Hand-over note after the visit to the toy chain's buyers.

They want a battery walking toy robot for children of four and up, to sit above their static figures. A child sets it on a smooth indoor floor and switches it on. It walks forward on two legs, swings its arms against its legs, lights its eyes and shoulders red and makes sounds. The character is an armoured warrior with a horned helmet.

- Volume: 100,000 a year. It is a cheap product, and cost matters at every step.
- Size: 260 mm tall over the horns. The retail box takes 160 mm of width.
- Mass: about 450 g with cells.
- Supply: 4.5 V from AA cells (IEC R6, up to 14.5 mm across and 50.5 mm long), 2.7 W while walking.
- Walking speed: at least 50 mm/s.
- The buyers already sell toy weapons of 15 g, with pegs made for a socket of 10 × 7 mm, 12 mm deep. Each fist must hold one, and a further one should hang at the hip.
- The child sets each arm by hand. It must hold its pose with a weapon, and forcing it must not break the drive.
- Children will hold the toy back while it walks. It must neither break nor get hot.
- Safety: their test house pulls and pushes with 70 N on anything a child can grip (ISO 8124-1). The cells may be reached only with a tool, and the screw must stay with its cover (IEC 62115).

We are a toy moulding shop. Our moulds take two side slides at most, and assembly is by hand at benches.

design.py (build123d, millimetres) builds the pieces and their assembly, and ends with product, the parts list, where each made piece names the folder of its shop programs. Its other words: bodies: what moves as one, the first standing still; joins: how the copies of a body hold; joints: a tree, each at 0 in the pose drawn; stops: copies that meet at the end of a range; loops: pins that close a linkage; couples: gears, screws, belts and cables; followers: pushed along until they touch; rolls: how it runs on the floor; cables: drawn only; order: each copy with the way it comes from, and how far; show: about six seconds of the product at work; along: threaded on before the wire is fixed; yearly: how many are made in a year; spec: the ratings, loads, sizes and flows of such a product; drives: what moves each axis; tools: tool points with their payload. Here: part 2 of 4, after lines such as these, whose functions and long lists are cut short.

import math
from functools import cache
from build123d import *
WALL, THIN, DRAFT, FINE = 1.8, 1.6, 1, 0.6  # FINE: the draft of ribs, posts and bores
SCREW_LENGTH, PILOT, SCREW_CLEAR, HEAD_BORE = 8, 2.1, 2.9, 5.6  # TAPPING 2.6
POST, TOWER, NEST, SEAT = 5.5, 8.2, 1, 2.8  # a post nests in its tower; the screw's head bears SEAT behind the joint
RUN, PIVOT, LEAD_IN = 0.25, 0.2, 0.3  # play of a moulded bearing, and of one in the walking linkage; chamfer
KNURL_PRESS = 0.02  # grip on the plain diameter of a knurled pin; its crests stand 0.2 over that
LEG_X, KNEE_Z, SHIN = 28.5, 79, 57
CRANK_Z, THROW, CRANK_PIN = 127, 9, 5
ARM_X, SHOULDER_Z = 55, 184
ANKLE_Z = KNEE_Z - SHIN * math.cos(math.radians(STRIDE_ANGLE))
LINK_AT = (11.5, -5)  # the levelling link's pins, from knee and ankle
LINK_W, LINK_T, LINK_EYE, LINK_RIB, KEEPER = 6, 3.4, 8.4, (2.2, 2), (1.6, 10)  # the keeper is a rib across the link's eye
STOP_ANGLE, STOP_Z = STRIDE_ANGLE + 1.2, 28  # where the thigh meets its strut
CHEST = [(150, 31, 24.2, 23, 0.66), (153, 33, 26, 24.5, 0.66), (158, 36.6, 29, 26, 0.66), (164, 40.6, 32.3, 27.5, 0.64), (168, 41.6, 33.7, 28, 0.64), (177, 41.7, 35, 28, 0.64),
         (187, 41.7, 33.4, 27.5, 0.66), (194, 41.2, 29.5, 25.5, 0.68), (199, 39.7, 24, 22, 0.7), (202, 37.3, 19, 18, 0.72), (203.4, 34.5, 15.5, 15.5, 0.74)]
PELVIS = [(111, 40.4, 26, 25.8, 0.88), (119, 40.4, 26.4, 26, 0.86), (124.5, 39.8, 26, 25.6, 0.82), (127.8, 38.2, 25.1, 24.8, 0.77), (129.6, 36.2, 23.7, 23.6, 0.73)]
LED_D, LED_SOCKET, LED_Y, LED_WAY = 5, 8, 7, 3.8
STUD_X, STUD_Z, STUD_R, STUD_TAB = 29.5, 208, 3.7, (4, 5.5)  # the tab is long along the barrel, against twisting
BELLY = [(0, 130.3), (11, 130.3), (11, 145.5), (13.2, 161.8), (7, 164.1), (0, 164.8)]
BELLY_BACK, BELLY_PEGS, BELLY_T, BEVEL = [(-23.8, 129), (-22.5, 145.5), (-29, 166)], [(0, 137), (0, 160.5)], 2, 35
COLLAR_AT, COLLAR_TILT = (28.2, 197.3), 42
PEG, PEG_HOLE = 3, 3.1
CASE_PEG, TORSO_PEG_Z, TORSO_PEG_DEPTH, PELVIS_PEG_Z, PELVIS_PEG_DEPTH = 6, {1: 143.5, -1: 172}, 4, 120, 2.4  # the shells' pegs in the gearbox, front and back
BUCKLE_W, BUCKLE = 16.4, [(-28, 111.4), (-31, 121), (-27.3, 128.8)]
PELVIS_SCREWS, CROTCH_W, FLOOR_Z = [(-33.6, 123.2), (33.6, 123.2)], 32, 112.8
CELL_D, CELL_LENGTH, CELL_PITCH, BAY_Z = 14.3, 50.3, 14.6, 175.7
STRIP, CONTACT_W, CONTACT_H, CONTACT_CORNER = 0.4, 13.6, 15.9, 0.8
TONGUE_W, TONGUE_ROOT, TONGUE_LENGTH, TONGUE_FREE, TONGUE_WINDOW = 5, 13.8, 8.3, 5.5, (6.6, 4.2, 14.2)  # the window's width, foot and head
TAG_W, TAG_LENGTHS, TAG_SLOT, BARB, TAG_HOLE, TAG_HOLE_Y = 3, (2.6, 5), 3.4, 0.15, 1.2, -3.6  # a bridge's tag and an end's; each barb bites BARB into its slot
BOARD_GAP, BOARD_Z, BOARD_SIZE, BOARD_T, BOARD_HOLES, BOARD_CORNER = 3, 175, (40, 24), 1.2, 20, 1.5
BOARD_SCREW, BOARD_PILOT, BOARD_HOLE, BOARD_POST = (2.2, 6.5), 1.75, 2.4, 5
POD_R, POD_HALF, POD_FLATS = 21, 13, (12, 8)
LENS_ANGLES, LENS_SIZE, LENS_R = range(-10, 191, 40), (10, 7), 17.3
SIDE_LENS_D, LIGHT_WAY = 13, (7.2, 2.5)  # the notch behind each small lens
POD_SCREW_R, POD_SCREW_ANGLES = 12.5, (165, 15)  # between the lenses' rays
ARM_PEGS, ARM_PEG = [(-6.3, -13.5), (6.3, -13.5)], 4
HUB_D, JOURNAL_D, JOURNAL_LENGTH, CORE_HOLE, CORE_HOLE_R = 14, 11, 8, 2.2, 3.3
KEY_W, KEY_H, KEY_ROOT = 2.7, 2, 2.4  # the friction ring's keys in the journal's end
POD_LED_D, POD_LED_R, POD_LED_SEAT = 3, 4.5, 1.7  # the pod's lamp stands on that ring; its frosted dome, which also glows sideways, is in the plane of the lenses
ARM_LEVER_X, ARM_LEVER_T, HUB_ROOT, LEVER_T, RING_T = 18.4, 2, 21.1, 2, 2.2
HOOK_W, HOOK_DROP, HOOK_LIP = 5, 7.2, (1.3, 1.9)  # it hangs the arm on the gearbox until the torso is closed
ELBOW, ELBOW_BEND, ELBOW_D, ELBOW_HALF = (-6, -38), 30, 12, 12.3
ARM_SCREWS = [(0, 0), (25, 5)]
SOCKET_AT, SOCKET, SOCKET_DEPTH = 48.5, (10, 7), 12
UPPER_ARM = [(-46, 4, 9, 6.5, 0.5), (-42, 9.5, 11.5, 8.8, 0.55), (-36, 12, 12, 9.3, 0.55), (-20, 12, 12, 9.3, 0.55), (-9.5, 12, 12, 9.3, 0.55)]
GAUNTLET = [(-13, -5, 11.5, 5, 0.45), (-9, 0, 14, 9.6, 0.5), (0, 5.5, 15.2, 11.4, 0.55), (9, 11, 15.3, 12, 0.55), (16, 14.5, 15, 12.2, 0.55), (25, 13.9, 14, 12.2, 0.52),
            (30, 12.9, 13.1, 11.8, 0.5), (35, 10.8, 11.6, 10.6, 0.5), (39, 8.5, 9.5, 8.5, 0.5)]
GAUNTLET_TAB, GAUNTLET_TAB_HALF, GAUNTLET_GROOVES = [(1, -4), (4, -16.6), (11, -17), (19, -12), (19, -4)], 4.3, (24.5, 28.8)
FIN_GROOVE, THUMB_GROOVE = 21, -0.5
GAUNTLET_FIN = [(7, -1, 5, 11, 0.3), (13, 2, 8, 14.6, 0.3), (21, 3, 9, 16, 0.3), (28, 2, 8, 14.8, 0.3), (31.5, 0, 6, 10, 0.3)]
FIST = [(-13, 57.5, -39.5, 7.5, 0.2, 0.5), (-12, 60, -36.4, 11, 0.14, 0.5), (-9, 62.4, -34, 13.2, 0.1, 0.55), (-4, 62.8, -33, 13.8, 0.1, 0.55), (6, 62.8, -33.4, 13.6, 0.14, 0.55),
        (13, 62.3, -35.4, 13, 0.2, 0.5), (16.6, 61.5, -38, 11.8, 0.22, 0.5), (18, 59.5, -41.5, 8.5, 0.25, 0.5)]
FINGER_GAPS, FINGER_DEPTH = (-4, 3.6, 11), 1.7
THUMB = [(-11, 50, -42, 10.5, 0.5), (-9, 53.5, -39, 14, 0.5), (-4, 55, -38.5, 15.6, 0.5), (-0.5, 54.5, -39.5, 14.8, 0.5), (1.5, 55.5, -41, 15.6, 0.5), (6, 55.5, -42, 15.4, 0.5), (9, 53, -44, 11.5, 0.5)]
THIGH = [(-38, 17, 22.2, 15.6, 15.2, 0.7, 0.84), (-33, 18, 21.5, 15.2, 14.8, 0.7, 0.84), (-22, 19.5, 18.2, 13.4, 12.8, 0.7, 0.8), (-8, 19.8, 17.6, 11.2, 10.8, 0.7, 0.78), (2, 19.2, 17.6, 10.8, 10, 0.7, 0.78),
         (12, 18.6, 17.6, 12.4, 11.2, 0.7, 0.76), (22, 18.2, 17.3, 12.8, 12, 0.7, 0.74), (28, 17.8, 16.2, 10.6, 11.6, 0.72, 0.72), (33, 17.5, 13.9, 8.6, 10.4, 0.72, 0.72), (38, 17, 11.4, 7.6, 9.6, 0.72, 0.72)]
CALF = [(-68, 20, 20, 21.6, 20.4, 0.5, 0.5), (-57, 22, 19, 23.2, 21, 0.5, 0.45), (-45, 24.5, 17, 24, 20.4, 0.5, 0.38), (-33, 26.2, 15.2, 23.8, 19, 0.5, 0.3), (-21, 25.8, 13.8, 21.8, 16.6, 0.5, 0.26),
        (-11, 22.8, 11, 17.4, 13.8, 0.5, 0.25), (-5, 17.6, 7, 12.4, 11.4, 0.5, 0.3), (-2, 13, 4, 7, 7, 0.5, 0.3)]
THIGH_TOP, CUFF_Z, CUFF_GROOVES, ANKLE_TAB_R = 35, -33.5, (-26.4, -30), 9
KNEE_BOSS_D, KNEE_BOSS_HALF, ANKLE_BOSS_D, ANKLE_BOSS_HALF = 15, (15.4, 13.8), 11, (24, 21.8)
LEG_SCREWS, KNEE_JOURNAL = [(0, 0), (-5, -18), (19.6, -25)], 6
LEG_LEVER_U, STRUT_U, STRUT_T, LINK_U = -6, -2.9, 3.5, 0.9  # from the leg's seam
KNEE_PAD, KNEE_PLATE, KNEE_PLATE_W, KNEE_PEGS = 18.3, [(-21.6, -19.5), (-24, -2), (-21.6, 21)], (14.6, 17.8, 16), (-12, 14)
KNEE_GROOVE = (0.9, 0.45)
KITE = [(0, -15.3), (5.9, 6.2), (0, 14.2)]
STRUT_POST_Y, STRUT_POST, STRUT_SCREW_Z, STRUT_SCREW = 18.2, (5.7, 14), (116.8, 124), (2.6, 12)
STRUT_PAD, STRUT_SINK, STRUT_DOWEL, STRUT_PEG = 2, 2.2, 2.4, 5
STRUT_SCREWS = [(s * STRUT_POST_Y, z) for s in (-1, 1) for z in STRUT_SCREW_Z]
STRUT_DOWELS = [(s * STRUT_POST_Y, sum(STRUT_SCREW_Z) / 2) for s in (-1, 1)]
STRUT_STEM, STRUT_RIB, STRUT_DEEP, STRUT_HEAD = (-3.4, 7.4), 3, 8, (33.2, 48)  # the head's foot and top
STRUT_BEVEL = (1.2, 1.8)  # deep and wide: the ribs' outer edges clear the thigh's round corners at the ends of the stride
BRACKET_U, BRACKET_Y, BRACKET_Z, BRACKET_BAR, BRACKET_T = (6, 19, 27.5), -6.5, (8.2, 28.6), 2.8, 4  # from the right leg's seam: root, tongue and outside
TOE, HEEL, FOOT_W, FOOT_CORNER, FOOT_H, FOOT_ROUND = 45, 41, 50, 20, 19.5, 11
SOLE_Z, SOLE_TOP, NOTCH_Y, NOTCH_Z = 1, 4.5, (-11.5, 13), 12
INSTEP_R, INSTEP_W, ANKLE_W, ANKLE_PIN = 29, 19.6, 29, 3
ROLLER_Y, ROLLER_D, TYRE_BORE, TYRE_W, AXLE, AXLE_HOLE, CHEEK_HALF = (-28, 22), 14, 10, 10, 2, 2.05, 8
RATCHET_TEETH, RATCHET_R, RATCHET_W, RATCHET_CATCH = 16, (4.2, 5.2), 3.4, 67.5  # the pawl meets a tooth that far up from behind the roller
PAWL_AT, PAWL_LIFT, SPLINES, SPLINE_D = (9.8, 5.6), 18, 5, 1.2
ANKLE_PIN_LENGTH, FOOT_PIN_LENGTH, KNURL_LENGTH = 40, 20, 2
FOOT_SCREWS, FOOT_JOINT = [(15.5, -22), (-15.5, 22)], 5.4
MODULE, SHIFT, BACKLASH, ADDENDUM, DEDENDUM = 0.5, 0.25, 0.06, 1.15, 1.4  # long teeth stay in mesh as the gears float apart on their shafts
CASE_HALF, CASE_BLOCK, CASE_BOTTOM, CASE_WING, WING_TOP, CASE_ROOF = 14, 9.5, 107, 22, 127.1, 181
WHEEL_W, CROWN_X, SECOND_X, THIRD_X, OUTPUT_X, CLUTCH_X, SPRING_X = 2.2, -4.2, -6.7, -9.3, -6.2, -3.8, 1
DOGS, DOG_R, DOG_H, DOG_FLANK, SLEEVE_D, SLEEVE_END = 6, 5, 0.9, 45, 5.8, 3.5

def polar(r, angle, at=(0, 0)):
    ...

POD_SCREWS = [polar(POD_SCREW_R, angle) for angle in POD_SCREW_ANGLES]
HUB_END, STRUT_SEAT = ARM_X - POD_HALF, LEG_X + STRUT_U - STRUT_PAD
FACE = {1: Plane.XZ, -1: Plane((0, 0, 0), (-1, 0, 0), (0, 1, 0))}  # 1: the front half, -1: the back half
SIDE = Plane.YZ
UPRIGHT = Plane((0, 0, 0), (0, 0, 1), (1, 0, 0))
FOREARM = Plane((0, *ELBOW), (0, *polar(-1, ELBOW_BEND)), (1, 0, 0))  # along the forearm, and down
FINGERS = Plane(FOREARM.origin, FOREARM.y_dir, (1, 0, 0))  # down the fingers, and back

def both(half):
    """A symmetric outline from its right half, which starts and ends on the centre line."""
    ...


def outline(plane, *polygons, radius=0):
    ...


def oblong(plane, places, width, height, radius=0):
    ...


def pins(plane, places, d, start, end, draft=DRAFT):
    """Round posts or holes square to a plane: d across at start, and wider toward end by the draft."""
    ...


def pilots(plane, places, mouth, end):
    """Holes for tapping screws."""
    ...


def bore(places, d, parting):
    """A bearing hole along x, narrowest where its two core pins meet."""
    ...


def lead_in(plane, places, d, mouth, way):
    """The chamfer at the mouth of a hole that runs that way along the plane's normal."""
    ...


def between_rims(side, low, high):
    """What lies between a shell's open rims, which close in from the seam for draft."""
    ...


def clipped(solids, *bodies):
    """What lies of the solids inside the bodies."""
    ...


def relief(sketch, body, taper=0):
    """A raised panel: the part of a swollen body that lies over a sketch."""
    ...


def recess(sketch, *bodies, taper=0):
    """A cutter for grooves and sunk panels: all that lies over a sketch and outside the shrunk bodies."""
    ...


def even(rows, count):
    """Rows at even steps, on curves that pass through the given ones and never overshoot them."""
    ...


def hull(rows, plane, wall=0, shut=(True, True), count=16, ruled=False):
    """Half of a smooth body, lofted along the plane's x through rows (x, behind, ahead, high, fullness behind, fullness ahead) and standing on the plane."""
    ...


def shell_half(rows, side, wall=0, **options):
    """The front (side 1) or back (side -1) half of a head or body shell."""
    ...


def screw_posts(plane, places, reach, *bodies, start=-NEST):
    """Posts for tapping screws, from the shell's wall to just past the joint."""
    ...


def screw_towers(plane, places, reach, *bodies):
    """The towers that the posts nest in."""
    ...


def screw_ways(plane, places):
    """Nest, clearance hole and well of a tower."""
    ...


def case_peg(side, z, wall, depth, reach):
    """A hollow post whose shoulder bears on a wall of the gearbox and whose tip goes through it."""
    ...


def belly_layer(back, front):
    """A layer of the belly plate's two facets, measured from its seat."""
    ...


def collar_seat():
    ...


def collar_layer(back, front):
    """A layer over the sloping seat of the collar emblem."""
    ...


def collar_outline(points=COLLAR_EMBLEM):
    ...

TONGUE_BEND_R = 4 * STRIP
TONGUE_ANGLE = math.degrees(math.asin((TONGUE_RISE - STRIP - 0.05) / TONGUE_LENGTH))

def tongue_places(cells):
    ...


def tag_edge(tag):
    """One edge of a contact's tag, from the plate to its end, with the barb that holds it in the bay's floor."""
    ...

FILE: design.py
def contact(cells, tag):
    """A contact plate with a sprung tongue for each cell, which presses with 1.5 to 7 N over the IEC lengths. It lies flat, with its lower edge along x and the tongues rising in z."""
    places, (wide, low, high) = tongue_places(cells), TONGUE_WINDOW
    with BuildPart() as plate:
        with BuildSketch():
            with Locations((0, CONTACT_H / 2)):
                RectangleRounded(CONTACT_W + (cells - 1) * CELL_PITCH, CONTACT_H, CONTACT_CORNER)
            Polygon(*tag_edge(tag)[::-1], *[(-x, y) for x, y in tag_edge(tag)], align=None)
            if tag:
                with Locations((0, TAG_HOLE_Y)):
                    Circle(TAG_HOLE / 2, mode=Mode.SUBTRACT)
            with Locations(*[(x, (low + high) / 2) for x in places]):
                Rectangle(wide, high - low, mode=Mode.SUBTRACT)
        extrude(amount=STRIP)
        for x in places:
            centre = (TONGUE_ROOT, STRIP + TONGUE_BEND_R)
            inner, outer = (polar(r, -90 - TONGUE_ANGLE, centre) for r in (TONGUE_BEND_R, TONGUE_BEND_R + STRIP))
            with BuildSketch(SIDE.offset(x)):
                with BuildLine():
                    Polyline((TONGUE_ROOT, 0), (high, 0), (high, STRIP), (TONGUE_ROOT, STRIP))
                    RadiusArc((TONGUE_ROOT, STRIP), inner, TONGUE_BEND_R)
                    Polyline(inner, polar(TONGUE_LENGTH, 180 - TONGUE_ANGLE, inner), polar(TONGUE_LENGTH, 180 - TONGUE_ANGLE, outer), outer)
                    RadiusArc((TONGUE_ROOT, 0), outer, TONGUE_BEND_R + STRIP)
                make_face()
            extrude(amount=TONGUE_W / 2, both=True)
    return plate.part


def make_end_contact():
    return contact(1, tag=True)


def make_bridge_contact():
    return contact(2, tag=False)


def make_board():
    with BuildPart() as board:
        with BuildSketch():
            RectangleRounded(*BOARD_SIZE, BOARD_CORNER)
            with GridLocations(BOARD_HOLES, 0, 2, 1):
                Circle(BOARD_HOLE / 2, mode=Mode.SUBTRACT)
        extrude(amount=BOARD_T)
    return board.part


def make_shoulder_stud():
    """A ball-nosed barrel on a tab that the torso's seam traps."""
    seam, top = STUD_TAB[1] / 2, CHEST[-1][0] - STUD_Z
    with BuildPart() as stud:
        with BuildSketch(Plane.XY):
            with BuildLine():
                RadiusArc((STUD_R - 0.4, -7), (0, -6.6 - STUD_R), STUD_R - 0.4)
                Polyline((STUD_R - 0.4, -7), (STUD_R - 0.35, -4.8), (STUD_R - 0.1, -4.6), (STUD_R, seam), (STUD_R - 0.15, 10), (2, 10), (1.7, -7), (0, -8.4), (0, -6.6 - STUD_R))
            make_face()
        revolve(axis=Axis.Y)
        extrude(outline(Plane.XZ.offset(-seam), both([(0, top - WALL - 2.3), (4, top - WALL - 2.3), (4, top - WALL - 0.2), (STUD_TAB[0] / 2, top - WALL - 0.2), (STUD_TAB[0] / 2, -2.6), (0, -2.6)])), amount=STUD_TAB[1], taper=FINE)
    return stud.part


def belly_facet(upper):
    """The outer face of the belly plate's lower or upper facet, from the line where the two meet."""
    (y0, z0), (y1, z1) = BELLY_BACK[upper:upper + 2]
    return Plane((0, BELLY_BACK[1][0] - BELLY_T, BELLY_BACK[1][1]), (1, 0, 0), (0, z0 - z1, y1 - y0))


def make_belly_plate():
    face, lower, upper = FACE[1], belly_facet(0), belly_facet(1)
    rivets = [(s * x, z) for x, z in ((9.8, 12), (8.9, 4.8)) for s in (1, -1)]
    with BuildPart() as plate:
        add(relief(outline(face, both(BELLY), radius=0.8), belly_layer(0.05, BELLY_T)))
        # sunk fields
        extrude(outline(lower.offset(0.1), both([(0, -14.2), (10, -14.2), (10, -1.6), (6.2, -1.6), (3, -7), (0, -7)])), amount=-0.7, taper=BEVEL, mode=Mode.SUBTRACT)
        extrude(outline(lower.offset(0.1), both([(0, -5.6), (2, -5.6), (4.2, -1.6), (0, -1.6)])), amount=-0.7, taper=BEVEL, mode=Mode.SUBTRACT)
        extrude(outline(upper.offset(0.1), both([(0, 1.4), (5.2, 1.4), (3.4, 7.2), (0, 7.2)])), amount=-0.6, taper=BEVEL, mode=Mode.SUBTRACT)
        extrude(outline(upper.offset(0.1), both([(0, 9.2), (4.2, 9.2), (6, 7.2), (11.2, 7.2), (11.3, 8.4), (6.6, 8.4), (4.8, 10.4), (0, 10.4)])), amount=-0.55, taper=BEVEL, mode=Mode.SUBTRACT)
        add(pins(upper, rivets, 3, 0.1, -0.5, -BEVEL), mode=Mode.SUBTRACT)
        # the ledge between the facets, rivets and louvres
        extrude(oblong(lower.offset(-0.1), [(0, -0.3)], 21.2, 2), amount=0.9, taper=BEVEL)
        add(pins(upper, rivets, 1.8, -0.55, 0.2, -BEVEL) + pins(lower, [(s * 7.6, z) for z in (-12, -9.2, -6.4) for s in (1, -1)], 2, -0.65, 0.1, -BEVEL))
        extrude(oblong(lower.offset(-0.65), [(s * 3.8, z) for z in (-11.8, -9.6) for s in (1, -1)], 3.4, 1.5), amount=0.6, taper=BEVEL)
        extrude(oblong(upper.offset(-0.55), [(0, 3.2), (0, 5.2)], 5.2, 1.5), amount=0.6, taper=BEVEL)
        add(clipped(pins(face, BELLY_PEGS, PEG, 15, 35, 0), belly_layer(-2.4, 1)))
    return plate.part


def make_collar_emblem():
    """Swept wings round a cut diamond."""
    seat, diamond = collar_seat(), both([(0, -3.6), (3.4, 0), (0, 3.9)])
    with BuildPart() as emblem:
        add(relief(collar_outline(), collar_layer(0.05, 1.2)))
        loft([outline(seat.offset(1.1), [(x, z - 0.6) for x, z in diamond]), outline(seat.offset(2.5), [(x / 12, z / 12 - 0.6) for x, z in diamond])], ruled=True)
        add(clipped(pins(FACE[1], [(0, COLLAR_AT[1])], PEG - 1, 15, 35, 0), collar_layer(-1.6, 0.6)))
    return emblem.part


@cache
def pelvis(side, wall=0):
    return shell_half(PELVIS, side, wall, shut=(False, False), count=10)


def pelvis_half(side):
    """What both halves share: the wall, the crotch floor that the gearbox stands on, and the screw bosses' ties."""
    face = FACE[side]
    with BuildPart() as half:
        add(pelvis(side))
        add(pelvis(side, WALL), mode=Mode.SUBTRACT)
        floor = extrude(oblong(face.offset(27), [(0, FLOOR_Z - 2)], CROTCH_W, 4), amount=-27, taper=FINE, mode=Mode.PRIVATE)
        ties = extrude(oblong(face.offset(27), [(x + math.copysign(5, x), z) for x, z in PELVIS_SCREWS], 7, 4.4), amount=-26.7, taper=FINE, mode=Mode.PRIVATE)
        add(clipped([floor, ties], pelvis(side, WALL / 2)))
        add(between_rims(side, PELVIS[0][0], PELVIS[-1][0]), mode=Mode.INTERSECT)
        extrude(oblong(face, [(0, FLOOR_Z - 2)], 2 * CASE_BLOCK + 0.8, 8), amount=22.1 if side > 0 else 12.1, taper=FINE, mode=Mode.SUBTRACT)
    return half.part


def buckle(wall=0):
    """The buckle's two facets with their sloping sides; with a wall, the hollow behind it."""
    with BuildPart() as block:
        profile = [(y + wall, z + wall * (1 - k)) for k, (y, z) in enumerate(BUCKLE)]
        extrude(outline(SIDE, profile + [(-24 + wall / 2, profile[-1][1] + 0.1), (-24 + wall / 2, profile[0][1] - 0.1)]), amount=BUCKLE_W, both=True)
        extrude(oblong(FACE[1].offset(22), [(0, 120)], BUCKLE_W + 2.4 - 2 * wall, 40), amount=10, taper=12, mode=Mode.INTERSECT)
    return block.part


def make_pelvis_front():
    face = FACE[1]
    with BuildPart() as hips:
        add(pelvis_half(1))
        add(buckle() - pelvis(1, WALL / 2))
        add(buckle(WALL), mode=Mode.SUBTRACT)
        with BuildPart(mode=Mode.SUBTRACT):
            extrude(oblong(face.offset(26), [(0, 124.9)], 11, 3.6, 0.5), amount=8, taper=-12)
            extrude(outline(SIDE, [(y + 0.6, z) for y, z in BUCKLE[1:]] + [(-20, BUCKLE[2][1]), (-20, BUCKLE[1][1])]), amount=BUCKLE_W, both=True, mode=Mode.SUBTRACT)
        add(clipped(case_peg(1, PELVIS_PEG_Z, CASE_WING, PELVIS_PEG_DEPTH, 32), pelvis(1, WALL / 2), buckle(WALL / 2)))
        add(screw_posts(face, PELVIS_SCREWS, 28, pelvis(1, WALL / 2), start=0))
        add(pins(face, PELVIS_SCREWS, POST, 0, -NEST, -3))
        add(pilots(face, PELVIS_SCREWS, -NEST, 15), mode=Mode.SUBTRACT)
    return hips.part


def make_pelvis_back():
    face = FACE[-1]
    with BuildPart() as hips:
        add(pelvis_half(-1))
        add(clipped(case_peg(-1, PELVIS_PEG_Z, CASE_WING, PELVIS_PEG_DEPTH, 28), pelvis(-1, WALL / 2)))
        add(screw_towers(face, PELVIS_SCREWS, 28, pelvis(-1, WALL / 2)))
        add(screw_ways(face, PELVIS_SCREWS), mode=Mode.SUBTRACT)
    return hips.part


# ---- Shoulders and arms. Each half is drawn with its outside toward +x: the left arm's outer half, the right arm's inner half.


def pod_body(flat, wall=0):
    """Half of the shoulder pod: a barrel that ends in a flat of that radius."""
    r, half = POD_R - wall, POD_HALF - wall
    with BuildPart() as pod:
        with BuildSketch(Plane.XY):
            with BuildLine():
                Bezier((0, r), (0.6 * half, r - 0.3), (half, (r + flat) / 2 + 1.5 - wall / 4), (half, flat))
                Polyline((half, flat), (half, 0), (0, 0), (0, r))
            make_face()
        revolve(axis=Axis.X)
    return pod.part


@cache
def upper_arm(wall=0):
    return hull(UPPER_ARM, UPRIGHT, wall, count=12)


def pod_openings():
    """Half windows for the small lenses, and the upper arm's way in."""
    with BuildPart() as openings:
        for angle in LENS_ANGLES:
            window = Plane((0, *polar(LENS_R + 0.5, angle)), (0, *polar(1, angle + 90)), (0, *polar(1, angle)))
            with BuildSketch(window):
                SlotOverall(LENS_SIZE[0] + 0.2, LENS_SIZE[1] + 0.2)
            extrude(amount=6)
        add(hull([(z, *(size + 0.15 for size in UPPER_ARM[-1][1:4]), UPPER_ARM[-1][4]) for z in (-26, -9)], UPRIGHT, shut=(False, False), ruled=True))
    return openings.part


def pod_half(flat):
    """What both halves share: the wall, the rib that backs the lenses' flanges and lets the light through to each, and the pegs and jaws that hold the arm."""
    with BuildPart() as rib:
        add(pins(SIDE, [(0, 0)], 2 * LENS_R - 0.3, 0.3, POD_HALF, FINE))
        add(pins(SIDE, [(0, 0)], 2 * LENS_R - 2.5, 0, POD_HALF, -FINE), mode=Mode.SUBTRACT)
        extrude(oblong(SIDE, [(0, -25)], 50, 34.8), amount=POD_HALF, taper=DRAFT, mode=Mode.SUBTRACT)
        extrude(keyways(SIDE, LENS_ANGLES, LENS_R - 3, LENS_R + 1, LIGHT_WAY[0]), amount=LIGHT_WAY[1], taper=DRAFT, mode=Mode.SUBTRACT)
    with BuildPart() as half:
        add(pod_body(flat))
        add(pod_body(flat, THIN), mode=Mode.SUBTRACT)
        add(pod_openings(), mode=Mode.SUBTRACT)
        jaws = extrude(oblong(SIDE.offset(POD_HALF), [(s * (UPPER_ARM[-1][1] + 0.95), ARM_PEGS[0][1] - 0.8) for s in (1, -1)], 1.6, 11), amount=0.3 - POD_HALF, taper=FINE, mode=Mode.PRIVATE)
        stays = extrude(oblong(SIDE.offset(POD_HALF), [(s * (UPPER_ARM[-1][1] + 4), ARM_PEGS[0][1] + 3.3) for s in (1, -1)], 6.6, 1.7), amount=0.4 - POD_HALF, taper=FINE, mode=Mode.PRIVATE)
        add(clipped([rib.part, jaws, stays, *pins(SIDE, ARM_PEGS, ARM_PEG, 6.2, POD_HALF)], pod_body(flat, THIN / 2)))
    return half.part


def make_pod_inner():
    flat = POD_FLATS[0]
    with BuildPart() as pod:
        add(pod_half(flat))
        add(screw_towers(SIDE, POD_SCREWS, POD_HALF, pod_body(flat, THIN / 2)))
        add(screw_ways(SIDE, POD_SCREWS) + pins(SIDE, [(0, 0)], JOURNAL_D + RUN, 0, POD_HALF, 0), mode=Mode.SUBTRACT)
    return pod.part


def make_pod_outer():
    flat = POD_FLATS[1]
    with BuildPart() as pod:
        add(pod_half(flat))
        add(screw_posts(SIDE, POD_SCREWS, POD_HALF, pod_body(flat, THIN / 2), start=0))
        add(pins(SIDE, POD_SCREWS, POST, 0, -NEST, -3))
        ties = extrude(keyways(SIDE.offset(POD_HALF), POD_SCREW_ANGLES, LENS_R - 3.1, LENS_R - 0.5, 3.6), amount=0.5 - POD_HALF, taper=FINE, mode=Mode.PRIVATE)
        add(clipped(ties, pod_body(flat, THIN / 2)))
        add(pilots(SIDE, POD_SCREWS, -NEST, 8.5) + pins(SIDE, [(0, 0)], SIDE_LENS_D + 0.1, 0, POD_HALF, 0), mode=Mode.SUBTRACT)
    return pod.part


def make_pod_lens():
    with BuildPart() as lens:
        with BuildSketch():
            SlotOverall(LENS_SIZE[0] + 1.6, LENS_SIZE[1] + 1.8)
        extrude(amount=1)
        with BuildSketch(Plane.XY.offset(1)):
            SlotOverall(*LENS_SIZE)
        extrude(amount=5.2, taper=2 * DRAFT)
        fillet(lens.faces().sort_by(Axis.Z)[-1].edges(), 2.8)
        with BuildSketch():
            SlotOverall(LENS_SIZE[0] - 2.4, LENS_SIZE[1] - 2.4)
        hollow = extrude(amount=5, taper=2 * DRAFT, mode=Mode.PRIVATE)
        add(hollow.solid().fillet(1.6, hollow.faces().sort_by(Axis.Z)[-1].edges()), mode=Mode.SUBTRACT)
    return lens.part


def make_side_lens():
    """The large lens on the outside of the pod, from the pod's inner face."""
    r = SIDE_LENS_D / 2
    with BuildPart() as lens:
        revolve(outline(Plane.XZ, [(0, 5.2), (r - 3, 5.2), (r - 0.05, 2.6), (r, 0), (r + 1.1, 0), (r + 1.1, -1.1), (r - 1.4, -1.1), (r - 1.5, 1.9), (r - 3.5, 3.7), (0, 3.7)]), Axis.Z)
    return lens.part


@cache
def arm_bodies(wall=0):
    """Upper arm, gauntlet, and the fist without its fingers."""
    return upper_arm(wall), hull(GAUNTLET, FOREARM, wall), hull([(at, front - 1.5, back, half, full - 0.09, rear) for at, front, back, half, full, rear in FIST], FINGERS, wall)


def fist_socket(grown=0, depth=SOCKET[1] / 2, taper=DRAFT):
    with BuildPart() as socket:
        extrude(oblong(FOREARM, [(SOCKET_AT, FIST[0][0] + SOCKET_DEPTH - 10)], SOCKET[0] + 2 * grown, 20 + 2 * grown), amount=depth, taper=taper)
    return socket.part


def socket_ribs():
    """Ribs round the fist's socket, with one at its side that guides the weapon's peg."""
    with BuildPart() as ribs:
        add(fist_socket(1.1, 15, -FINE))
        add(fist_socket(0.1, 15, FINE), mode=Mode.SUBTRACT)
        extrude(oblong(FOREARM.offset(15), [(SOCKET_AT, FIST[0][0] + SOCKET_DEPTH - 9.5)], 1.3, 20), amount=SOCKET[1] / 2 - 15, taper=FINE)
    return ribs.part


def creased(rows, plane, at, count=16):
    """A bulge with a groove across it."""
    with BuildPart() as bulge:
        add(hull(rows, plane, count=count))
        add(recess(oblong(plane.offset(-1), [(at, 0)], 0.7, 130), hull(rows, plane, 0.5, count=count), taper=-FINE), mode=Mode.SUBTRACT)
    return bulge.part


def arm_half(bulge):
    """What both halves share, hollow: upper arm, elbow boss, gauntlet with its tab and grooves, and the fist with its fingers and socket."""
    fingers = []
    for at, front, back, half, *full in even(FIST, 56):
        dip = sum(math.exp(-((at - gap) / 1.15) ** 2) for gap in FINGER_GAPS) * FINGER_DEPTH
        fingers.append((at, front - dip * 0.8, back, half - dip / 12, full[0] - dip / 16, full[1]))
    with BuildPart() as half:
        add(arm_bodies()[1])
        for at in GAUNTLET_GROOVES:
            add(recess(oblong(FOREARM.offset(-1), [(at, 0)], 0.8, 50), hull(GAUNTLET, FOREARM, 0.5), taper=-FINE), mode=Mode.SUBTRACT)
        add(upper_arm())
        add(hull(fingers, FINGERS, count=56))
        add(bulge)
        tab = extrude(outline(FOREARM, GAUNTLET_TAB, radius=2.5), amount=GAUNTLET_TAB_HALF, taper=3 * DRAFT, mode=Mode.PRIVATE)
        add(tab.solid().fillet(1.2, tab.faces().sort_by(Axis.X)[-1].edges()))
        add(pins(FOREARM, [(0, 0)], ELBOW_D, ELBOW_HALF, 5, 4))
        for room in arm_bodies(THIN):
            add(room, mode=Mode.SUBTRACT)
        add(clipped(socket_ribs(), arm_bodies(THIN / 2)[2]))
        add(fist_socket(), mode=Mode.SUBTRACT)
        add(pins(SIDE, ARM_PEGS, ARM_PEG + 0.35, 4, 12, 0), mode=Mode.SUBTRACT)
    return half.part


@cache
def make_left_arm_outer():
    with BuildPart() as arm:
        add(arm_half(creased(GAUNTLET_FIN, FOREARM, FIN_GROOVE, count=8)))
        add(hull(GAUNTLET_FIN, FOREARM, THIN, count=8), mode=Mode.SUBTRACT)
        add(pins(FOREARM, ARM_SCREWS[:1], POST, -NEST, 11, FINE) + pins(FOREARM, ARM_SCREWS[1:], POST, -NEST, 10.1, FINE))
        add(clipped(pins(FOREARM, ARM_SCREWS[1:], POST + 0.3, 9.9, 16, FINE), hull(GAUNTLET_FIN, FOREARM, THIN / 2, count=8)))
        add(pilots(FOREARM, ARM_SCREWS, -NEST, 10) + pins(FOREARM, [(0, 0)], ELBOW_D - 4.5, ELBOW_HALF - 0.7, ELBOW_HALF, 20), mode=Mode.SUBTRACT)
    return arm.part


@cache
def make_right_arm_inner():
    with BuildPart() as arm:
        add(arm_half(creased(THUMB, FINGERS, THUMB_GROOVE)))
        add(screw_towers(FOREARM, ARM_SCREWS, 14, *arm_bodies(THIN / 2)[:2]))
        add(screw_ways(FOREARM, ARM_SCREWS), mode=Mode.SUBTRACT)
    return arm.part


def mirrored(piece):
    with BuildPart() as other:
        add(mirror(piece, SIDE, mode=Mode.PRIVATE))
    return other.part


def make_right_arm_outer():
    return mirrored(make_left_arm_outer())


def make_left_arm_inner():
    return mirrored(make_right_arm_inner())


def slotted_bar(plane, reach, eye, width, cheek, tip):
    """A lever from an eye on the origin to the slot that the crank pin runs in, reach away. The slot's cheeks narrow from cheek to tip."""
    near, far = (reach + way * math.copysign(THROW + 0.2, reach) for way in (-1, 1))
    half = [(width / 2, 0), (CRANK_PIN / 2 + cheek, near - math.copysign(CRANK_PIN / 2, reach)), (CRANK_PIN / 2 + tip, far)]
    with BuildSketch(plane) as bar:
        Circle(eye / 2)
        Polygon(*(half + [(-x, y) for x, y in half[::-1]])[::1 if reach > 0 else -1], align=None)
        with Locations((0, far)):
            Circle(CRANK_PIN / 2 + tip)
        with Locations((0, reach)):
            SlotCenterToCenter(abs(far - near), CRANK_PIN + RUN, rotation=90, mode=Mode.SUBTRACT)
    return bar.sketch


def keyways(plane, angles, root, tip, width):
    """Oblongs that lie along rays from the origin."""
    return outline(plane, *[[polar(side * width / 2, angle + 90, polar(r, angle)) for r, side in ((root, -1), (tip, -1), (tip, 1), (root, 1))] for angle in angles])


KEY_ANGLES, LAMP_ANGLE = (0, 180, 270), 90  # up from the rear
HOOK_X = CASE_HALF - THIN - RUN  # the face of the hook's lip


def hook_window():
    """The window in the shoulder lever through which its hook is moulded."""
    with BuildPart() as window:
        extrude(oblong(SIDE.offset(HOOK_X), [(0, -HOOK_DROP - HOOK_LIP[1] / 2 - 0.05)], HOOK_W + 0.2, HOOK_LIP[1] + 0.1), amount=HUB_ROOT - HOOK_X + 1, taper=-FINE)
    return window.part


def make_shoulder_lever():
    """A hollow hub in the torso's seam, with the forked lever that the crank swings and the journal that the arm turns on. The lamp's wires lie in a groove of the journal."""
    axis, end, (lip_t, lip_h) = [(0, 0)], HUB_END + JOURNAL_LENGTH, HOOK_LIP
    with BuildPart() as lever:
        extrude(slotted_bar(SIDE.offset(ARM_LEVER_X), CRANK_Z - SHOULDER_Z, HUB_D + 4, 13, 3.5, 1.5), amount=ARM_LEVER_T)
        fork = CRANK_Z - SHOULDER_Z - THROW
        extrude(outline(SIDE, both([(0, fork - 5), (CRANK_PIN / 2 + 1.3, fork - 5), ((CRANK_PIN + RUN) / 2, fork - 1), (0, fork + 1)])), amount=HUB_ROOT, mode=Mode.SUBTRACT)
        add(pins(SIDE, axis, HUB_D + 3, HUB_ROOT, ARM_LEVER_X + ARM_LEVER_T))
        add(pins(SIDE, axis, HUB_D, HUB_ROOT, HUB_END, -FINE))
        add(pins(SIDE, axis, JOURNAL_D, HUB_END, end, -FINE))
        chamfer(lever.faces().sort_by(Axis.X)[-1].edges(), LEAD_IN)
        add(pins(SIDE, axis, HUB_D - 4.2, HUB_END - 2, ARM_LEVER_X, FINE), mode=Mode.SUBTRACT)
        extrude(oblong(SIDE.offset(ARM_LEVER_X), [(0, -HOOK_DROP - lip_h / 2 + 0.9)], HOOK_W, lip_h + 1.8), amount=HOOK_X - lip_t - ARM_LEVER_X, taper=FINE)
        add(hook_window(), mode=Mode.SUBTRACT)
        add(pilots(SIDE, axis, end, HUB_END - 2) + pins(SIDE, [polar(CORE_HOLE_R, angle) for angle in KEY_ANGLES], CORE_HOLE, end, HUB_END - 2, -FINE), mode=Mode.SUBTRACT)
        extrude(keyways(SIDE.offset(end), KEY_ANGLES, KEY_ROOT - 0.25, JOURNAL_D, KEY_W + 0.15), amount=-KEY_H - 0.3, mode=Mode.SUBTRACT)
        extrude(keyways(SIDE.offset(HUB_END), [LAMP_ANGLE], KEY_ROOT + 0.2, JOURNAL_D, LED_WAY), amount=JOURNAL_LENGTH, taper=-FINE, mode=Mode.SUBTRACT)
        extrude(keyways(SIDE.offset(HUB_END), [LAMP_ANGLE], KEY_ROOT + 0.2, POD_LED_R + 0.4, LED_WAY), amount=-2, mode=Mode.SUBTRACT)
    return lever.part


def make_friction_ring():
    """Keyed and screwed to the hub's end: it backs the spring that holds the arm's pose, and it carries the lamp, so that no wire crosses the posed joint.
    That joint has no stop: a forced arm slips until it meets the body, and the lever and the keys never carry more than the friction."""
    lamp = [polar(POD_LED_R, LAMP_ANGLE)]
    with BuildPart() as ring:
        with BuildSketch():
            Circle(HUB_D / 2 + 0.7)
            Circle(SCREW_CLEAR / 2, mode=Mode.SUBTRACT)
        extrude(amount=RING_T)
        extrude(keyways(Plane.XY, KEY_ANGLES, KEY_ROOT, JOURNAL_D / 2 - 0.2, KEY_W), amount=-KEY_H, taper=DRAFT)
        extrude(oblong(Plane.XY, lamp, POD_LED_D + 0.3, 1.3), amount=RING_T, mode=Mode.SUBTRACT)
        add(pins(Plane.XY, lamp, POD_LED_D + 0.95, POD_LED_SEAT, RING_T), mode=Mode.SUBTRACT)
    return ring.part


def coil(outer, wire, length):
    with BuildPart() as spring:
        with BuildSketch():
            Circle(outer / 2)
            Circle(outer / 2 - wire, mode=Mode.SUBTRACT)
        extrude(amount=length)
    return spring.part


# It presses with 24 N, and the arm slips at 0.075 N m: three times what arm and weapon weigh on it
SHOULDER_SPRING = dict(wire=1.1, outer=13.6, active_coils=2, free_length=12.8, fitted_length=JOURNAL_LENGTH - THIN)


def make_shoulder_spring():
    return coil(*(SHOULDER_SPRING[size] for size in ("outer", "wire", "fitted_length")))


# ---- Legs. Each half is drawn with its outside toward +x: the left leg's outer half, the right leg's inner half.


@cache
def leg_bodies(inner, wall=0):
    """Thigh with the front of the shin, and the calf."""
    thigh, calf = ([(*row[:3], row[3 + inner], *row[5:]) for row in rows] for rows in (THIGH, CALF))
    return hull(thigh, UPRIGHT, wall, shut=(False, False)), hull(calf, UPRIGHT, wall, shut=(False, True))


def leg_profile():
    """The leg seen from the side: an arc over the thigh, the cuff, and the tab that reaches down to the ankle."""
    with BuildPart() as profile:
        with BuildSketch(SIDE.offset(-1)):
            with BuildLine():
                top = CenterArc((0, 0), THIGH_TOP, 45, 90)
                tab = CenterArc((0, -SHIN), ANKLE_TAB_R, 185, 145)
                Polyline(top @ 1, (-30, CUFF_Z), (-13, CUFF_Z), (-10.6, CUFF_Z - 2.4), tab @ 0)
                Polyline(top @ 0, (32, CUFF_Z - 3), (21, CUFF_Z - 4.4), tab @ 1)
            make_face()
        extrude(amount=30, taper=FINE)
    return profile.part


def knee_outline(plane):
    (_, low), (_, ridge), (_, high) = KNEE_PLATE
    half = [(w / 2, z) for w, z in zip(KNEE_PLATE_W, (low, ridge, high))]
    with BuildSketch(plane) as sketch:
        Polygon(*half, *[(-x, z) for x, z in half[::-1]], align=None)
        fillet([v for v in sketch.vertices() if abs(v.Y - ridge) > 1], 3.4)
    return sketch.sketch


def knee_peg_holes():
    return pins(FACE[1], [(0, z) for z in KNEE_PEGS], PEG_HOLE, 14, KNEE_PAD + 1, 0)


def leg_half(inner):
    """What both halves share, hollow: thigh, calf, cuff grooves, knee boss, the knee plate's seat and the ankle's socket."""
    ankle, boss, tab = [(0, -SHIN)], KNEE_BOSS_HALF[inner], ANKLE_BOSS_HALF[inner]
    with BuildPart() as seat:
        extrude(knee_outline(FACE[1].offset(KNEE_PAD)), amount=-8)
        extrude(oblong(SIDE, [(0, 0)], 2 * KNEE_PAD, 80), amount=12, taper=FINE, mode=Mode.INTERSECT)
    with BuildPart() as half:
        add(leg_bodies(inner)[0])
        add(leg_bodies(inner)[1])
        for z in CUFF_GROOVES:
            add(recess(oblong(SIDE.offset(-1), [(0, z)], 70, 0.9), *leg_bodies(inner, 0.6), taper=-FINE), mode=Mode.SUBTRACT)
        add(seat.part)
        add(pins(SIDE, [(0, 0)], KNEE_BOSS_D, boss, 6, 3) + pins(SIDE, ankle, ANKLE_BOSS_D, tab, tab - 3, 8))
        for room in leg_bodies(inner, WALL):
            add(room, mode=Mode.SUBTRACT)
        add(pins(SIDE, [(0, 0)], KNEE_BOSS_D - 2 * WALL, boss - WALL, 5), mode=Mode.SUBTRACT)
        add(leg_profile(), mode=Mode.INTERSECT)
        add(pins(SIDE, ankle, ANKLE_PIN + 4, ANKLE_W / 2 + RUN, tab - 1.5))
        add(pins(SIDE, ankle, ANKLE_PIN + PIVOT, 20.3, 5, FINE) + knee_peg_holes(), mode=Mode.SUBTRACT)
    return half.part


def leg_ribs():
    """The levelling link's keeper, and two gussets that meet the strut just past the ends of the stride."""
    lean, root, long = math.radians(STOP_ANGLE), 12, 9
    stops = [(way * ((way * edge + (STOP_Z + THIN / 2) * math.sin(lean)) / math.cos(lean) + long / 2 - 0.1), STOP_Z) for way, edge in zip((-1, 1), STRUT_STEM)]
    with BuildPart() as ribs:
        extrude(oblong(SIDE.offset(root), stops, long, THIN), amount=0.2 - root, taper=FINE)
        extrude(oblong(SIDE.offset(root + 2), [LINK_AT], *KEEPER), amount=LINK_U + LINK_T + 0.5 - root - 2, taper=FINE)
    return ribs.part


@cache
def make_left_leg_outer():
    knee, clamp, calf = ([at] for at in LEG_SCREWS)
    boss = KNEE_BOSS_HALF[False]
    with BuildPart() as leg:
        add(leg_half(inner=False))
        add(pins(SIDE, knee, KNEE_JOURNAL + 2.4, STRUT_U + STRUT_T + 0.2, boss - 1) + pins(SIDE, knee, KNEE_JOURNAL, 1, LEG_LEVER_U, -FINE))
        add(clipped(pins(SIDE, clamp, POST + 2.2, LEG_LEVER_U + LEVER_T, 22, FINE) + pins(SIDE, calf, POST, 0, 22, FINE) + [leg_ribs()],
                    *leg_bodies(False, WALL / 2), *pins(SIDE, clamp, 10, LEG_LEVER_U, 0, 0)))
        add(pins(SIDE, clamp, POST, 0, LEG_LEVER_U - NEST, -FINE) + pins(SIDE, knee, POST, LEG_LEVER_U, LEG_LEVER_U - NEST, -3) + pins(SIDE, calf, POST, 0, -NEST, -3))
        add(pilots(SIDE, knee + clamp, LEG_LEVER_U - NEST, 12.5) + pilots(SIDE, calf, -NEST, 10), mode=Mode.SUBTRACT)
        add(pins(SIDE, knee, KNEE_BOSS_D - 6, boss - 0.6, boss, 30), mode=Mode.SUBTRACT)
    return leg.part


@cache
def make_right_leg_inner():
    knee, clamp, calf = ([at] for at in LEG_SCREWS)
    boss, joint = KNEE_BOSS_HALF[True], SIDE.offset(-LEG_LEVER_U)
    with BuildPart() as leg:
        add(leg_half(inner=True))
        add(pins(joint, knee, TOWER, 0, boss + LEG_LEVER_U - 1))
        add(screw_towers(joint, clamp, 20, *leg_bodies(True, WALL / 2)))
        add(screw_towers(SIDE, calf, 22, *leg_bodies(True, WALL / 2)))
        add(screw_ways(joint, knee + clamp) + screw_ways(SIDE, calf), mode=Mode.SUBTRACT)
    return leg.part

BRACKET_BARS = [(BRACKET_Y, BRACKET_Z[0] + BRACKET_BAR / 2), (BRACKET_Y, BRACKET_Z[1] - BRACKET_BAR / 2)]


def make_right_leg_outer():
    """The left one's mirror image, with sleeves for the hip bracket's bars."""
    root = SIDE.offset(BRACKET_U[0])
    with BuildPart() as leg:
        add(make_left_leg_outer())
        sleeves = extrude(oblong(root, BRACKET_BARS, BRACKET_T + 2.4, BRACKET_BAR + 2.4, 1), amount=8, taper=-FINE, mode=Mode.PRIVATE)
        add(clipped(sleeves, leg_bodies(False, WALL / 2)[0]))
        extrude(oblong(root.offset(1), BRACKET_BARS, BRACKET_T + 0.05, BRACKET_BAR + 0.05), amount=8, taper=-FINE, mode=Mode.SUBTRACT)
    return mirrored(leg.part)


def make_hip_bracket():
    """An open frame for a weapon; its two bars go to the floor of their sleeves in the right thigh."""
    (root, tongue, outside), (low, high), bar = BRACKET_U, BRACKET_Z, BRACKET_BAR
    with BuildPart() as bracket:
        with BuildSketch(Plane.XZ.offset(-BRACKET_Y)):
            with Locations((-root - 1, (low + high) / 2)):
                Rectangle(outside - root - 1, high - low, align=(Align.MAX, Align.CENTER))
                Rectangle(outside - root - 1 - bar, high - low - 2 * bar, align=(Align.MAX, Align.CENTER), mode=Mode.SUBTRACT)
            fillet(vertices().group_by(Axis.X)[0], 1.5)
            with Locations((-tongue, high - bar)):
                Rectangle(bar, 11.5, align=(Align.CENTER, Align.MAX))
                Rectangle(bar + 2.4, 2.2, align=(Align.CENTER, Align.MAX))
        extrude(amount=BRACKET_T / 2, both=True)
    return bracket.part


def make_left_leg_inner():
    return mirrored(make_right_leg_inner())


def knee_cap(wall=0):
    (y0, low), (y1, ridge), (y2, high) = KNEE_PLATE
    with BuildPart() as cap:
        extrude(offset(knee_outline(FACE[1].offset(KNEE_PAD)), -wall, mode=Mode.PRIVATE) if wall else knee_outline(FACE[1].offset(KNEE_PAD)), amount=6.5, taper=5)
        extrude(outline(SIDE, [(y0 + wall, low), (y1 + wall, ridge - 2.5), (y1 + wall, ridge + 2.5), (y2 + wall, high), (0, high), (0, low)]), amount=12, both=True, mode=Mode.INTERSECT)
    return cap.part


def make_knee_plate():
    with BuildPart() as plate:
        add(knee_cap())
        fillet([edge for face in plate.faces() if face.normal_at().Y < -0.9 for edge in face.edges() if abs(edge.center().X) > 1 or abs(edge.center().Z) > 15], 1.7)
        (front, ridge), (wide, deep) = KNEE_PLATE[1], KNEE_GROOVE
        extrude(outline(SIDE, [(front - 0.1, ridge - wide / 2), (front + deep, ridge - wide / 6), (front + deep, ridge + wide / 6), (front - 0.1, ridge + wide / 2)]), amount=12, both=True, mode=Mode.SUBTRACT)
        add(knee_cap(THIN), mode=Mode.SUBTRACT)
        add(pins(FACE[1], [(0, z) for z in KNEE_PEGS], PEG, 21.6, KNEE_PAD - 2.6, -FINE))
        add(pins(FACE[1], [(0, KNEE_PLATE[1][1])], PEG_HOLE, KNEE_PAD, 26, 0), mode=Mode.SUBTRACT)
    return plate.part


def make_knee_emblem():
    """A kite with a raised border, a pyramid and a chevron; its back follows the knee plate."""
    back = FACE[1].offset(-KNEE_PLATE[1][0])
    top = back.offset(1.1)
    (_, low), (wide, at), (_, high) = KITE
    with BuildPart() as emblem:
        extrude(outline(back, both(KITE), radius=0.5), amount=1.6, taper=3)
        extrude(outline(back, both(KITE), radius=0.5), amount=-2.5, taper=3)
        add(knee_cap(), mode=Mode.SUBTRACT)
        extrude(outline(top, both([(0, low + 3.8), (wide - 1.1, at - 0.2), (0, high - 1.8)])), amount=1, mode=Mode.SUBTRACT)
        loft([outline(top, both([(0, at - 4.8), (3.6, at + 0.2), (0, high - 3)])), outline(top.offset(1.7), both([(0, at - 0.5), (0.3, at), (0, at + 0.5)]))], ruled=True)
        extrude(outline(top, both([(0, at - 12), (3.2, at - 3.4), (2.7, at - 2.8), (0, at - 6.8)])), amount=0.7)
        add(pins(back, [(0, KNEE_PLATE[1][1])], PEG, 0, -2.2, -1))
    return emblem.part


def make_leg_lever():
    """Clamped in the leg on two posts; the crank works in its slot."""
    with BuildPart() as lever:
        with BuildSketch(SIDE):
            add(slotted_bar(Plane.XY, CRANK_Z - KNEE_Z, KNEE_JOURNAL + 6, 10.5, 2.9, 2.7))
            SlotArc(Edge.make_line(*LEG_SCREWS[:2]), POST + 4.5)
            Circle(KNEE_JOURNAL / 2 + 0.05, mode=Mode.SUBTRACT)
            with Locations(LEG_SCREWS[1]):
                Circle(POST / 2 + 0.05, mode=Mode.SUBTRACT)
        extrude(amount=LEVER_T)
    return lever.part


@cache
def make_left_thigh_strut():
    """Screwed to the gearbox, it reaches down inside the thigh and carries the knee and the levelling link.
    Its ribs take side loads on the foot, and its flange, an arc over the thigh, keeps fingers out of the pelvis."""
    screws, dowels = ([(y, z - KNEE_Z) for y, z in places] for places in (STRUT_SCREWS, STRUT_DOWELS))
    (front, rear), (foot, top), arc = STRUT_STEM, STRUT_HEAD, THIGH_TOP + 0.4
    half, (deep, wide) = STRUT_POST_Y + STRUT_POST[0] / 2, STRUT_BEVEL
    with BuildSketch(SIDE) as flange:
        with Locations((0, foot)):
            Rectangle(2 * half - 4, WALL, align=(Align.CENTER, Align.MIN))
        Circle(arc + WALL)
        with Locations((0, foot)):
            Rectangle(2 * half - 4, top, align=(Align.CENTER, Align.MIN), mode=Mode.INTERSECT)
        Circle(arc, mode=Mode.SUBTRACT)
    with BuildPart() as ribs:
        extrude(oblong(SIDE.offset(STRUT_T), [(y, 24) for y in (front + STRUT_RIB / 2 + 0.1, rear - STRUT_RIB / 2 - 0.1)], STRUT_RIB, 40), amount=STRUT_DEEP - STRUT_T, taper=FINE)
        extrude(outline(Plane.XZ, [(STRUT_T, 5), (STRUT_DEEP - 0.1, 14), (STRUT_DEEP - 0.1, 37.5), (STRUT_T, 42)]), amount=half, both=True, mode=Mode.INTERSECT)
        extrude(outline(Plane.XY, [(0, front), (STRUT_DEEP - deep, front), (STRUT_DEEP, front + wide), (STRUT_DEEP, rear - wide), (STRUT_DEEP - deep, rear), (0, rear)]), amount=top, mode=Mode.INTERSECT)
    with BuildPart() as strut:
        with BuildSketch(SIDE):
            add(oblong(Plane.XY, [(0, (foot - 0.1 + top) / 2)], 2 * half, top - foot + 0.1, STRUT_POST[0] / 2 - 0.1))
            Circle(arc - 0.1, mode=Mode.SUBTRACT)
            Polygon((front, 0), (rear, 0), (rear, top - 2), (front, top - 2), align=None)
            Circle(KNEE_JOURNAL / 2 + 3.5)
            SlotArc(Edge.make_line((0, 0), LINK_AT), STRUT_PEG + 3)
            Circle((KNEE_JOURNAL + PIVOT) / 2, mode=Mode.SUBTRACT)
        extrude(amount=STRUT_T, taper=FINE)
        with BuildSketch(SIDE):  # a ring at the knee that runs against the leg lever
            Circle(KNEE_JOURNAL / 2 + 3)
            Circle((KNEE_JOURNAL + PIVOT) / 2, mode=Mode.SUBTRACT)
        extrude(amount=LEG_LEVER_U + LEVER_T + 0.3 - STRUT_U)
        add(pins(SIDE, [LINK_AT], STRUT_PEG, STRUT_T, LINK_U - STRUT_U + LINK_T + 0.2, -FINE))
        chamfer(strut.faces().sort_by(Axis.X)[-1].edges(), LEAD_IN)
        add(ribs.part)
        extrude(flange.sketch.moved(Location((STRUT_T, 0, 0))), amount=STRUT_DEEP - STRUT_T, taper=FINE)
        # pads on the gearbox's posts, their dowels, and sunk seats that keep the screws' heads clear of the pelvis
        extrude(oblong(SIDE, [(y, top - STRUT_POST[1] / 2) for y, _ in dowels], *STRUT_POST, STRUT_POST[0] / 2 - 0.1), amount=-STRUT_PAD, taper=FINE)
        add(pins(SIDE, dowels, STRUT_DOWEL, -STRUT_PAD, -STRUT_PAD - 2.5, -3))
        seats = [(y + math.copysign(2, y), z + 2 * (z > dowels[0][1])) for y, z in screws]
        for k, seat in enumerate(seats):
            extrude(oblong(SIDE.offset(STRUT_T - STRUT_SINK), [seat], 9.3, 5.3 + 4 * (k % 2), 2.6), amount=STRUT_SINK, taper=-FINE, mode=Mode.SUBTRACT)
        add(pins(SIDE, screws, SCREW_CLEAR, -STRUT_PAD, STRUT_T, FINE) + lead_in(SIDE, [(0, 0)], KNEE_JOURNAL + PIVOT + 0.1, STRUT_T, -1), mode=Mode.SUBTRACT)
    return strut.part


def make_right_thigh_strut():
    return mirrored(make_left_thigh_strut())


def make_levelling_link():
    """From the strut's peg down to the foot's rear pin; with the leg it makes a parallelogram."""
    low, half = [(0, -SHIN)], INSTEP_W / 2 - WALL - 0.3
    with BuildPart() as link:
        with BuildSketch(SIDE.offset(LINK_U)):
            SlotArc(Edge.make_line((0, 0), low[0]), LINK_W)
            Circle(LINK_EYE / 2)
            with Locations(*low):
                Circle(ANKLE_PIN / 2 + 2.2)
        extrude(amount=LINK_T)
        with BuildSketch(SIDE.offset(LINK_U + LINK_T)):
            SlotArc(Edge.make_line((0, -KEEPER[1]), low[0]), LINK_RIB[0])
        extrude(amount=LINK_RIB[1], taper=DRAFT)
        add(pins(SIDE, low, ANKLE_PIN + 3.6, LINK_U, half, -DRAFT) + pins(SIDE, low, ANKLE_PIN + 3.6, LINK_U, -half, -DRAFT))
        add(pins(SIDE, [(0, 0)], STRUT_PEG + PIVOT, -9, 9, 0) + bore(low, ANKLE_PIN + PIVOT, LINK_U + 0.7), mode=Mode.SUBTRACT)
    return link.part


# ---- Feet, the same on both sides

FOOT_PINS = [(0, ANKLE_Z), (LINK_AT[0], ANKLE_Z + LINK_AT[1])]
ROLLER_PINS = [(y, ROLLER_D / 2) for y in ROLLER_Y]
PAWL_PINS = [(y + PAWL_AT[0], z + PAWL_AT[1]) for y, z in ROLLER_PINS]
PAWL_NOSE = [polar(r, RATCHET_CATCH - turn, (-PAWL_AT[0], -PAWL_AT[1])) for r, turn in ((RATCHET_R[1] + 1.6, 0.6), (RATCHET_R[0] + 0.1, 0.6), (RATCHET_R[1] + 0.12, 19), (RATCHET_R[1] + 1.2, 36))]
PAWL_STOP = Vector(*PAWL_NOSE[0]).rotate(Axis.Z, -PAWL_LIFT)  # the top of a lifted pawl, from its pin


def foot_plan(z, wall=0):
    return oblong(Plane.XY.offset(z), [(0, (HEEL - TOE) / 2)], FOOT_W - 2 * wall, TOE + HEEL - 2 * wall, FOOT_CORNER - wall)


def foot_body(wall=0):
    """The shoe with its notches for the leg's tabs, and the instep block, an arc about the ankle."""
    ankle, r = FOOT_PINS[0], INSTEP_R - wall
    with BuildPart() as instep:
        with BuildSketch(SIDE):
            with BuildLine():
                arc = CenterArc(ankle, r, 106, 71)
                Polyline(arc @ 1, (-r - 0.5, SOLE_TOP), (19 - wall, SOLE_TOP), (18.4 - wall, ANKLE_Z + 6 - wall / 2), arc @ 0)
            make_face()
        extrude(amount=INSTEP_W, both=True)
        extrude(oblong(Plane.XY.offset(ANKLE_Z), [(0, 0)], INSTEP_W - 2 * wall + 0.3, 90).moved(Location((0, 0, SOLE_TOP - ANKLE_Z))), amount=50, taper=FINE, mode=Mode.INTERSECT)
    with BuildPart() as foot:
        extrude(foot_plan(SOLE_TOP, wall), amount=FOOT_H - SOLE_TOP - wall, taper=3 * DRAFT)
        fillet(foot.faces().sort_by(Axis.Z)[-1].edges(), FOOT_ROUND - wall)
        front, rear = NOTCH_Y[0] - wall, NOTCH_Y[1] + wall
        extrude(outline(SIDE, [(front, NOTCH_Z - wall), (rear, NOTCH_Z - wall), (rear + 6, 2 * FOOT_H), (front - 3, 2 * FOOT_H)], radius=2 + wall), amount=FOOT_W, both=True, mode=Mode.SUBTRACT)
        add(instep.part)
        extrude(oblong(Plane.XY.offset(SOLE_TOP), [(0, 0)], ANKLE_W - 2 * wall + 0.36, 11.6 - 2 * wall, 2.4 - wall), amount=ANKLE_Z + 6 - wall - SOLE_TOP, taper=FINE)
    return foot.part


def link_window():
    """The opening in the back of the instep that the levelling link swings in."""
    with BuildPart() as window:
        extrude(oblong(Plane.XY.offset(ANKLE_Z + 3), [(0, LINK_AT[0])], INSTEP_W - 2 * WALL - 0.6, 17), amount=30, taper=-FINE)
    return window.part


def make_foot():
    """The link pin's knurl holds in its wall; the ankle pin is pushed through, and the leg's blind sockets shut it in."""
    with BuildPart() as foot:
        add(foot_body())
        add(foot_body(WALL), mode=Mode.SUBTRACT)
        add(link_window(), mode=Mode.SUBTRACT)
        keepers = extrude(oblong(Plane.XY.offset(FOOT_H), [(s * (CHEEK_HALF + 2.9), y + PAWL_AT[0] / 2) for s in (1, -1) for y in ROLLER_Y], 1.45, PAWL_AT[0] + 3.6), amount=ROLLER_D / 2 - 1.2 - FOOT_H, taper=FINE, mode=Mode.PRIVATE)
        add(clipped(keepers, foot_body(WALL / 2)))  # ribs that shut in the rollers' and pawls' pins
        stops = extrude(oblong(Plane.XY.offset(PAWL_PINS[0][1] + PAWL_STOP.Y + 0.03), [(0, y + PAWL_STOP.X) for y, _ in PAWL_PINS], INSTEP_W - WALL, 1.2), amount=INSTEP_R, taper=-FINE, mode=Mode.PRIVATE)
        add(clipped(stops, foot_body(WALL / 2)))  # ribs that keep the pawls from falling over when the robot is upside down
        add(screw_posts(Plane.XY, FOOT_SCREWS, FOOT_H, foot_body(WALL / 2), start=FOOT_JOINT))
        add(pilots(Plane.XY, FOOT_SCREWS, FOOT_JOINT, FOOT_H - 4) + pins(SIDE, FOOT_PINS, ANKLE_PIN - KNURL_PRESS, -16, 16, 0), mode=Mode.SUBTRACT)
    return foot.part


def make_sole():
    plate = Plane.XY.offset(SOLE_Z + THIN)
    with BuildPart() as sole:
        extrude(foot_plan(SOLE_TOP), amount=SOLE_Z - SOLE_TOP, taper=3 * DRAFT)
        fillet(sole.faces().sort_by(Axis.Z)[0].edges(), 1)
        extrude(foot_plan(SOLE_TOP, WALL + 0.1), amount=1.2, taper=8)  # the lip that locates the foot
        extrude(foot_plan(SOLE_TOP + 1.2, WALL + 1.3), amount=SOLE_Z + THIN - SOLE_TOP - 1.2, taper=2, mode=Mode.SUBTRACT)
        # cheeks for the rollers' and pawls' pins, windows and screw wells
        for (y, z), (pawl_y, pawl_z) in zip(ROLLER_PINS, PAWL_PINS):
            with BuildPart():
                extrude(oblong(plate, [(s * (CHEEK_HALF + 1), y + 4) for s in (1, -1)], 2.1, 18), amount=14, taper=FINE)
                extrude(outline(SIDE, [(y - 4.4, 0), (y - 3, z + 2.8), (pawl_y - 2, pawl_z + 2.4), (pawl_y + 1.2, pawl_z + 2.4), (pawl_y + 2.5, pawl_z + 1), (pawl_y + 2.9, 0)]), amount=20, both=True, mode=Mode.INTERSECT)
        extrude(oblong(plate, [(0, y) for y in ROLLER_Y], 2 * CHEEK_HALF - 1, 12.6, 0.6), amount=-THIN, mode=Mode.SUBTRACT)
        add(pins(Plane.XY, FOOT_SCREWS, TOWER, FOOT_JOINT, SOLE_Z + 1))
        add(pins(Plane.XY, FOOT_SCREWS, HEAD_BORE, FOOT_JOINT - WALL, 0) + pins(Plane.XY, FOOT_SCREWS, SCREW_CLEAR, 0, FOOT_JOINT, 0), mode=Mode.SUBTRACT)
        add(pins(SIDE, ROLLER_PINS + PAWL_PINS, AXLE_HOLE, -12, 12, 0), mode=Mode.SUBTRACT)
    return sole.part


ROLLER_HALF = CHEEK_HALF - RUN
RATCHET_X = ROLLER_HALF - 0.5 - RATCHET_W
PAWL_X = RATCHET_X + 0.8
SPLINE_PLACES = [polar(TYRE_BORE / 2 - 0.1, (k + 0.5) * 360 / SPLINES) for k in range(SPLINES)]


def make_roller():
    """A splined drum for the tyre with a ratchet beside it: the pawl lets it roll forward only."""
    axis, pitch, (root, tip) = [(0, 0)], 360 / RATCHET_TEETH, RATCHET_R
    with BuildPart() as roller:
        extrude(outline(SIDE.offset(RATCHET_X), [polar(r, RATCHET_CATCH + k * pitch + turn) for k in range(RATCHET_TEETH) for r, turn in ((root, 0), (tip, 0), (tip, 3.5))]), amount=RATCHET_W)
        add(pins(SIDE, axis, ROLLER_D - 2.4, RATCHET_X, RATCHET_X - 1, 0) + pins(SIDE, axis, TYRE_BORE, RATCHET_X - 1, RATCHET_X - 1 - TYRE_W, -FINE))
        add(pins(SIDE, SPLINE_PLACES, SPLINE_D, RATCHET_X - 1, RATCHET_X - TYRE_W, -FINE))
        add(pins(SIDE, axis, 4.6, ROLLER_HALF, RATCHET_X, 0))
        add(pins(SIDE, axis, TYRE_BORE - 2.8, RATCHET_X - 1, -ROLLER_HALF, FINE), mode=Mode.SUBTRACT)
        add(pins(SIDE, axis, 4.6, RATCHET_X - 1, -ROLLER_HALF, -FINE))
        add(bore(axis, AXLE + PIVOT, RATCHET_X - 0.5), mode=Mode.SUBTRACT)
    return roller.part


def make_tyre():
    with BuildPart() as tyre:
        with BuildSketch(SIDE.offset(RATCHET_X - 1)):
            Circle(ROLLER_D / 2)
            with PolarLocations(ROLLER_D / 2 + 0.15, 20, start_angle=9):
                Circle(0.6, mode=Mode.SUBTRACT)
            Circle(TYRE_BORE / 2 - 0.1, mode=Mode.SUBTRACT)
            with Locations(*SPLINE_PLACES):
                Circle(SPLINE_D / 2, mode=Mode.SUBTRACT)
        extrude(amount=-TYRE_W)
    return tyre.part


def make_pawl():
    """It lies on the ratchet by its own weight; drawn about its pin."""
    axis = [(0, 0)]
    with BuildPart() as pawl:
        extrude(outline(SIDE.offset(PAWL_X), PAWL_NOSE + [(0, -1.8), (0, 1.8)]), amount=RATCHET_W - 1)
        add(pins(SIDE, axis, 4.4, PAWL_X, ROLLER_HALF, -FINE) + pins(SIDE, axis, 4.4, PAWL_X, -ROLLER_HALF, -FINE))
        add(bore(axis, AXLE + PIVOT, PAWL_X + 0.5), mode=Mode.SUBTRACT)
    return pawl.part


def make_link_pin():
    """Knurled at the end that enters the foot last."""
    return make_pin(ANKLE_PIN, FOOT_PIN_LENGTH)


# ---- Gearbox. Gears are drawn about the x axis at their place along it, with a tooth toward +y.


def teeth(plane, count, shift, dedendum=DEDENDUM):
    """Involute teeth of 20 degrees."""
    pressure = math.radians(20)
    pitch = MODULE * count / 2
    base, root, tip = pitch * math.cos(pressure), pitch - MODULE * (dedendum - shift), pitch + MODULE * min(ADDENDUM + shift, 1.4 - 2.6 / count)
    involute = lambda r: math.tan(a := math.acos(min(base / r, 1))) - a
    half = lambda r: math.degrees((MODULE * (math.pi / 2 + 2 * shift * math.tan(pressure)) - BACKLASH) / (2 * pitch) + involute(pitch) - involute(r))
    start = max(base, root + 0.05)
    with BuildSketch(plane) as sketch:
        with BuildLine():
            for k in range(count):
                at = 360 * k / count
                flanks = [[polar(r, at + way * half(r)) for r in (start, 0.6 * start + 0.4 * tip, tip)] for way in (-1, 1)]
                for flank in flanks:
                    ThreePointArc(*flank)
                Line(flanks[0][-1], flanks[1][-1])
                Polyline(flanks[1][0], polar(root, at + half(start)), polar(root, at + 360 / count - half(start)), polar(start, at + 360 / count - half(start)))
        make_face()
    return sketch.sketch


GEAR_AXIS = [(0, 0)]
CROWN_SPAN, SECOND_SPAN, THIRD_SPAN = (SECOND_X - 0.3, CROWN_X + 2.4), (THIRD_X - 0.3, SECOND_X + WHEEL_W + 2), (THIRD_X - 0.3, CLUTCH_X + WHEEL_W + DOG_H + 0.3)
PINION_LENGTH, CROWN_RIM = 4.6, (5.85, 6.9)
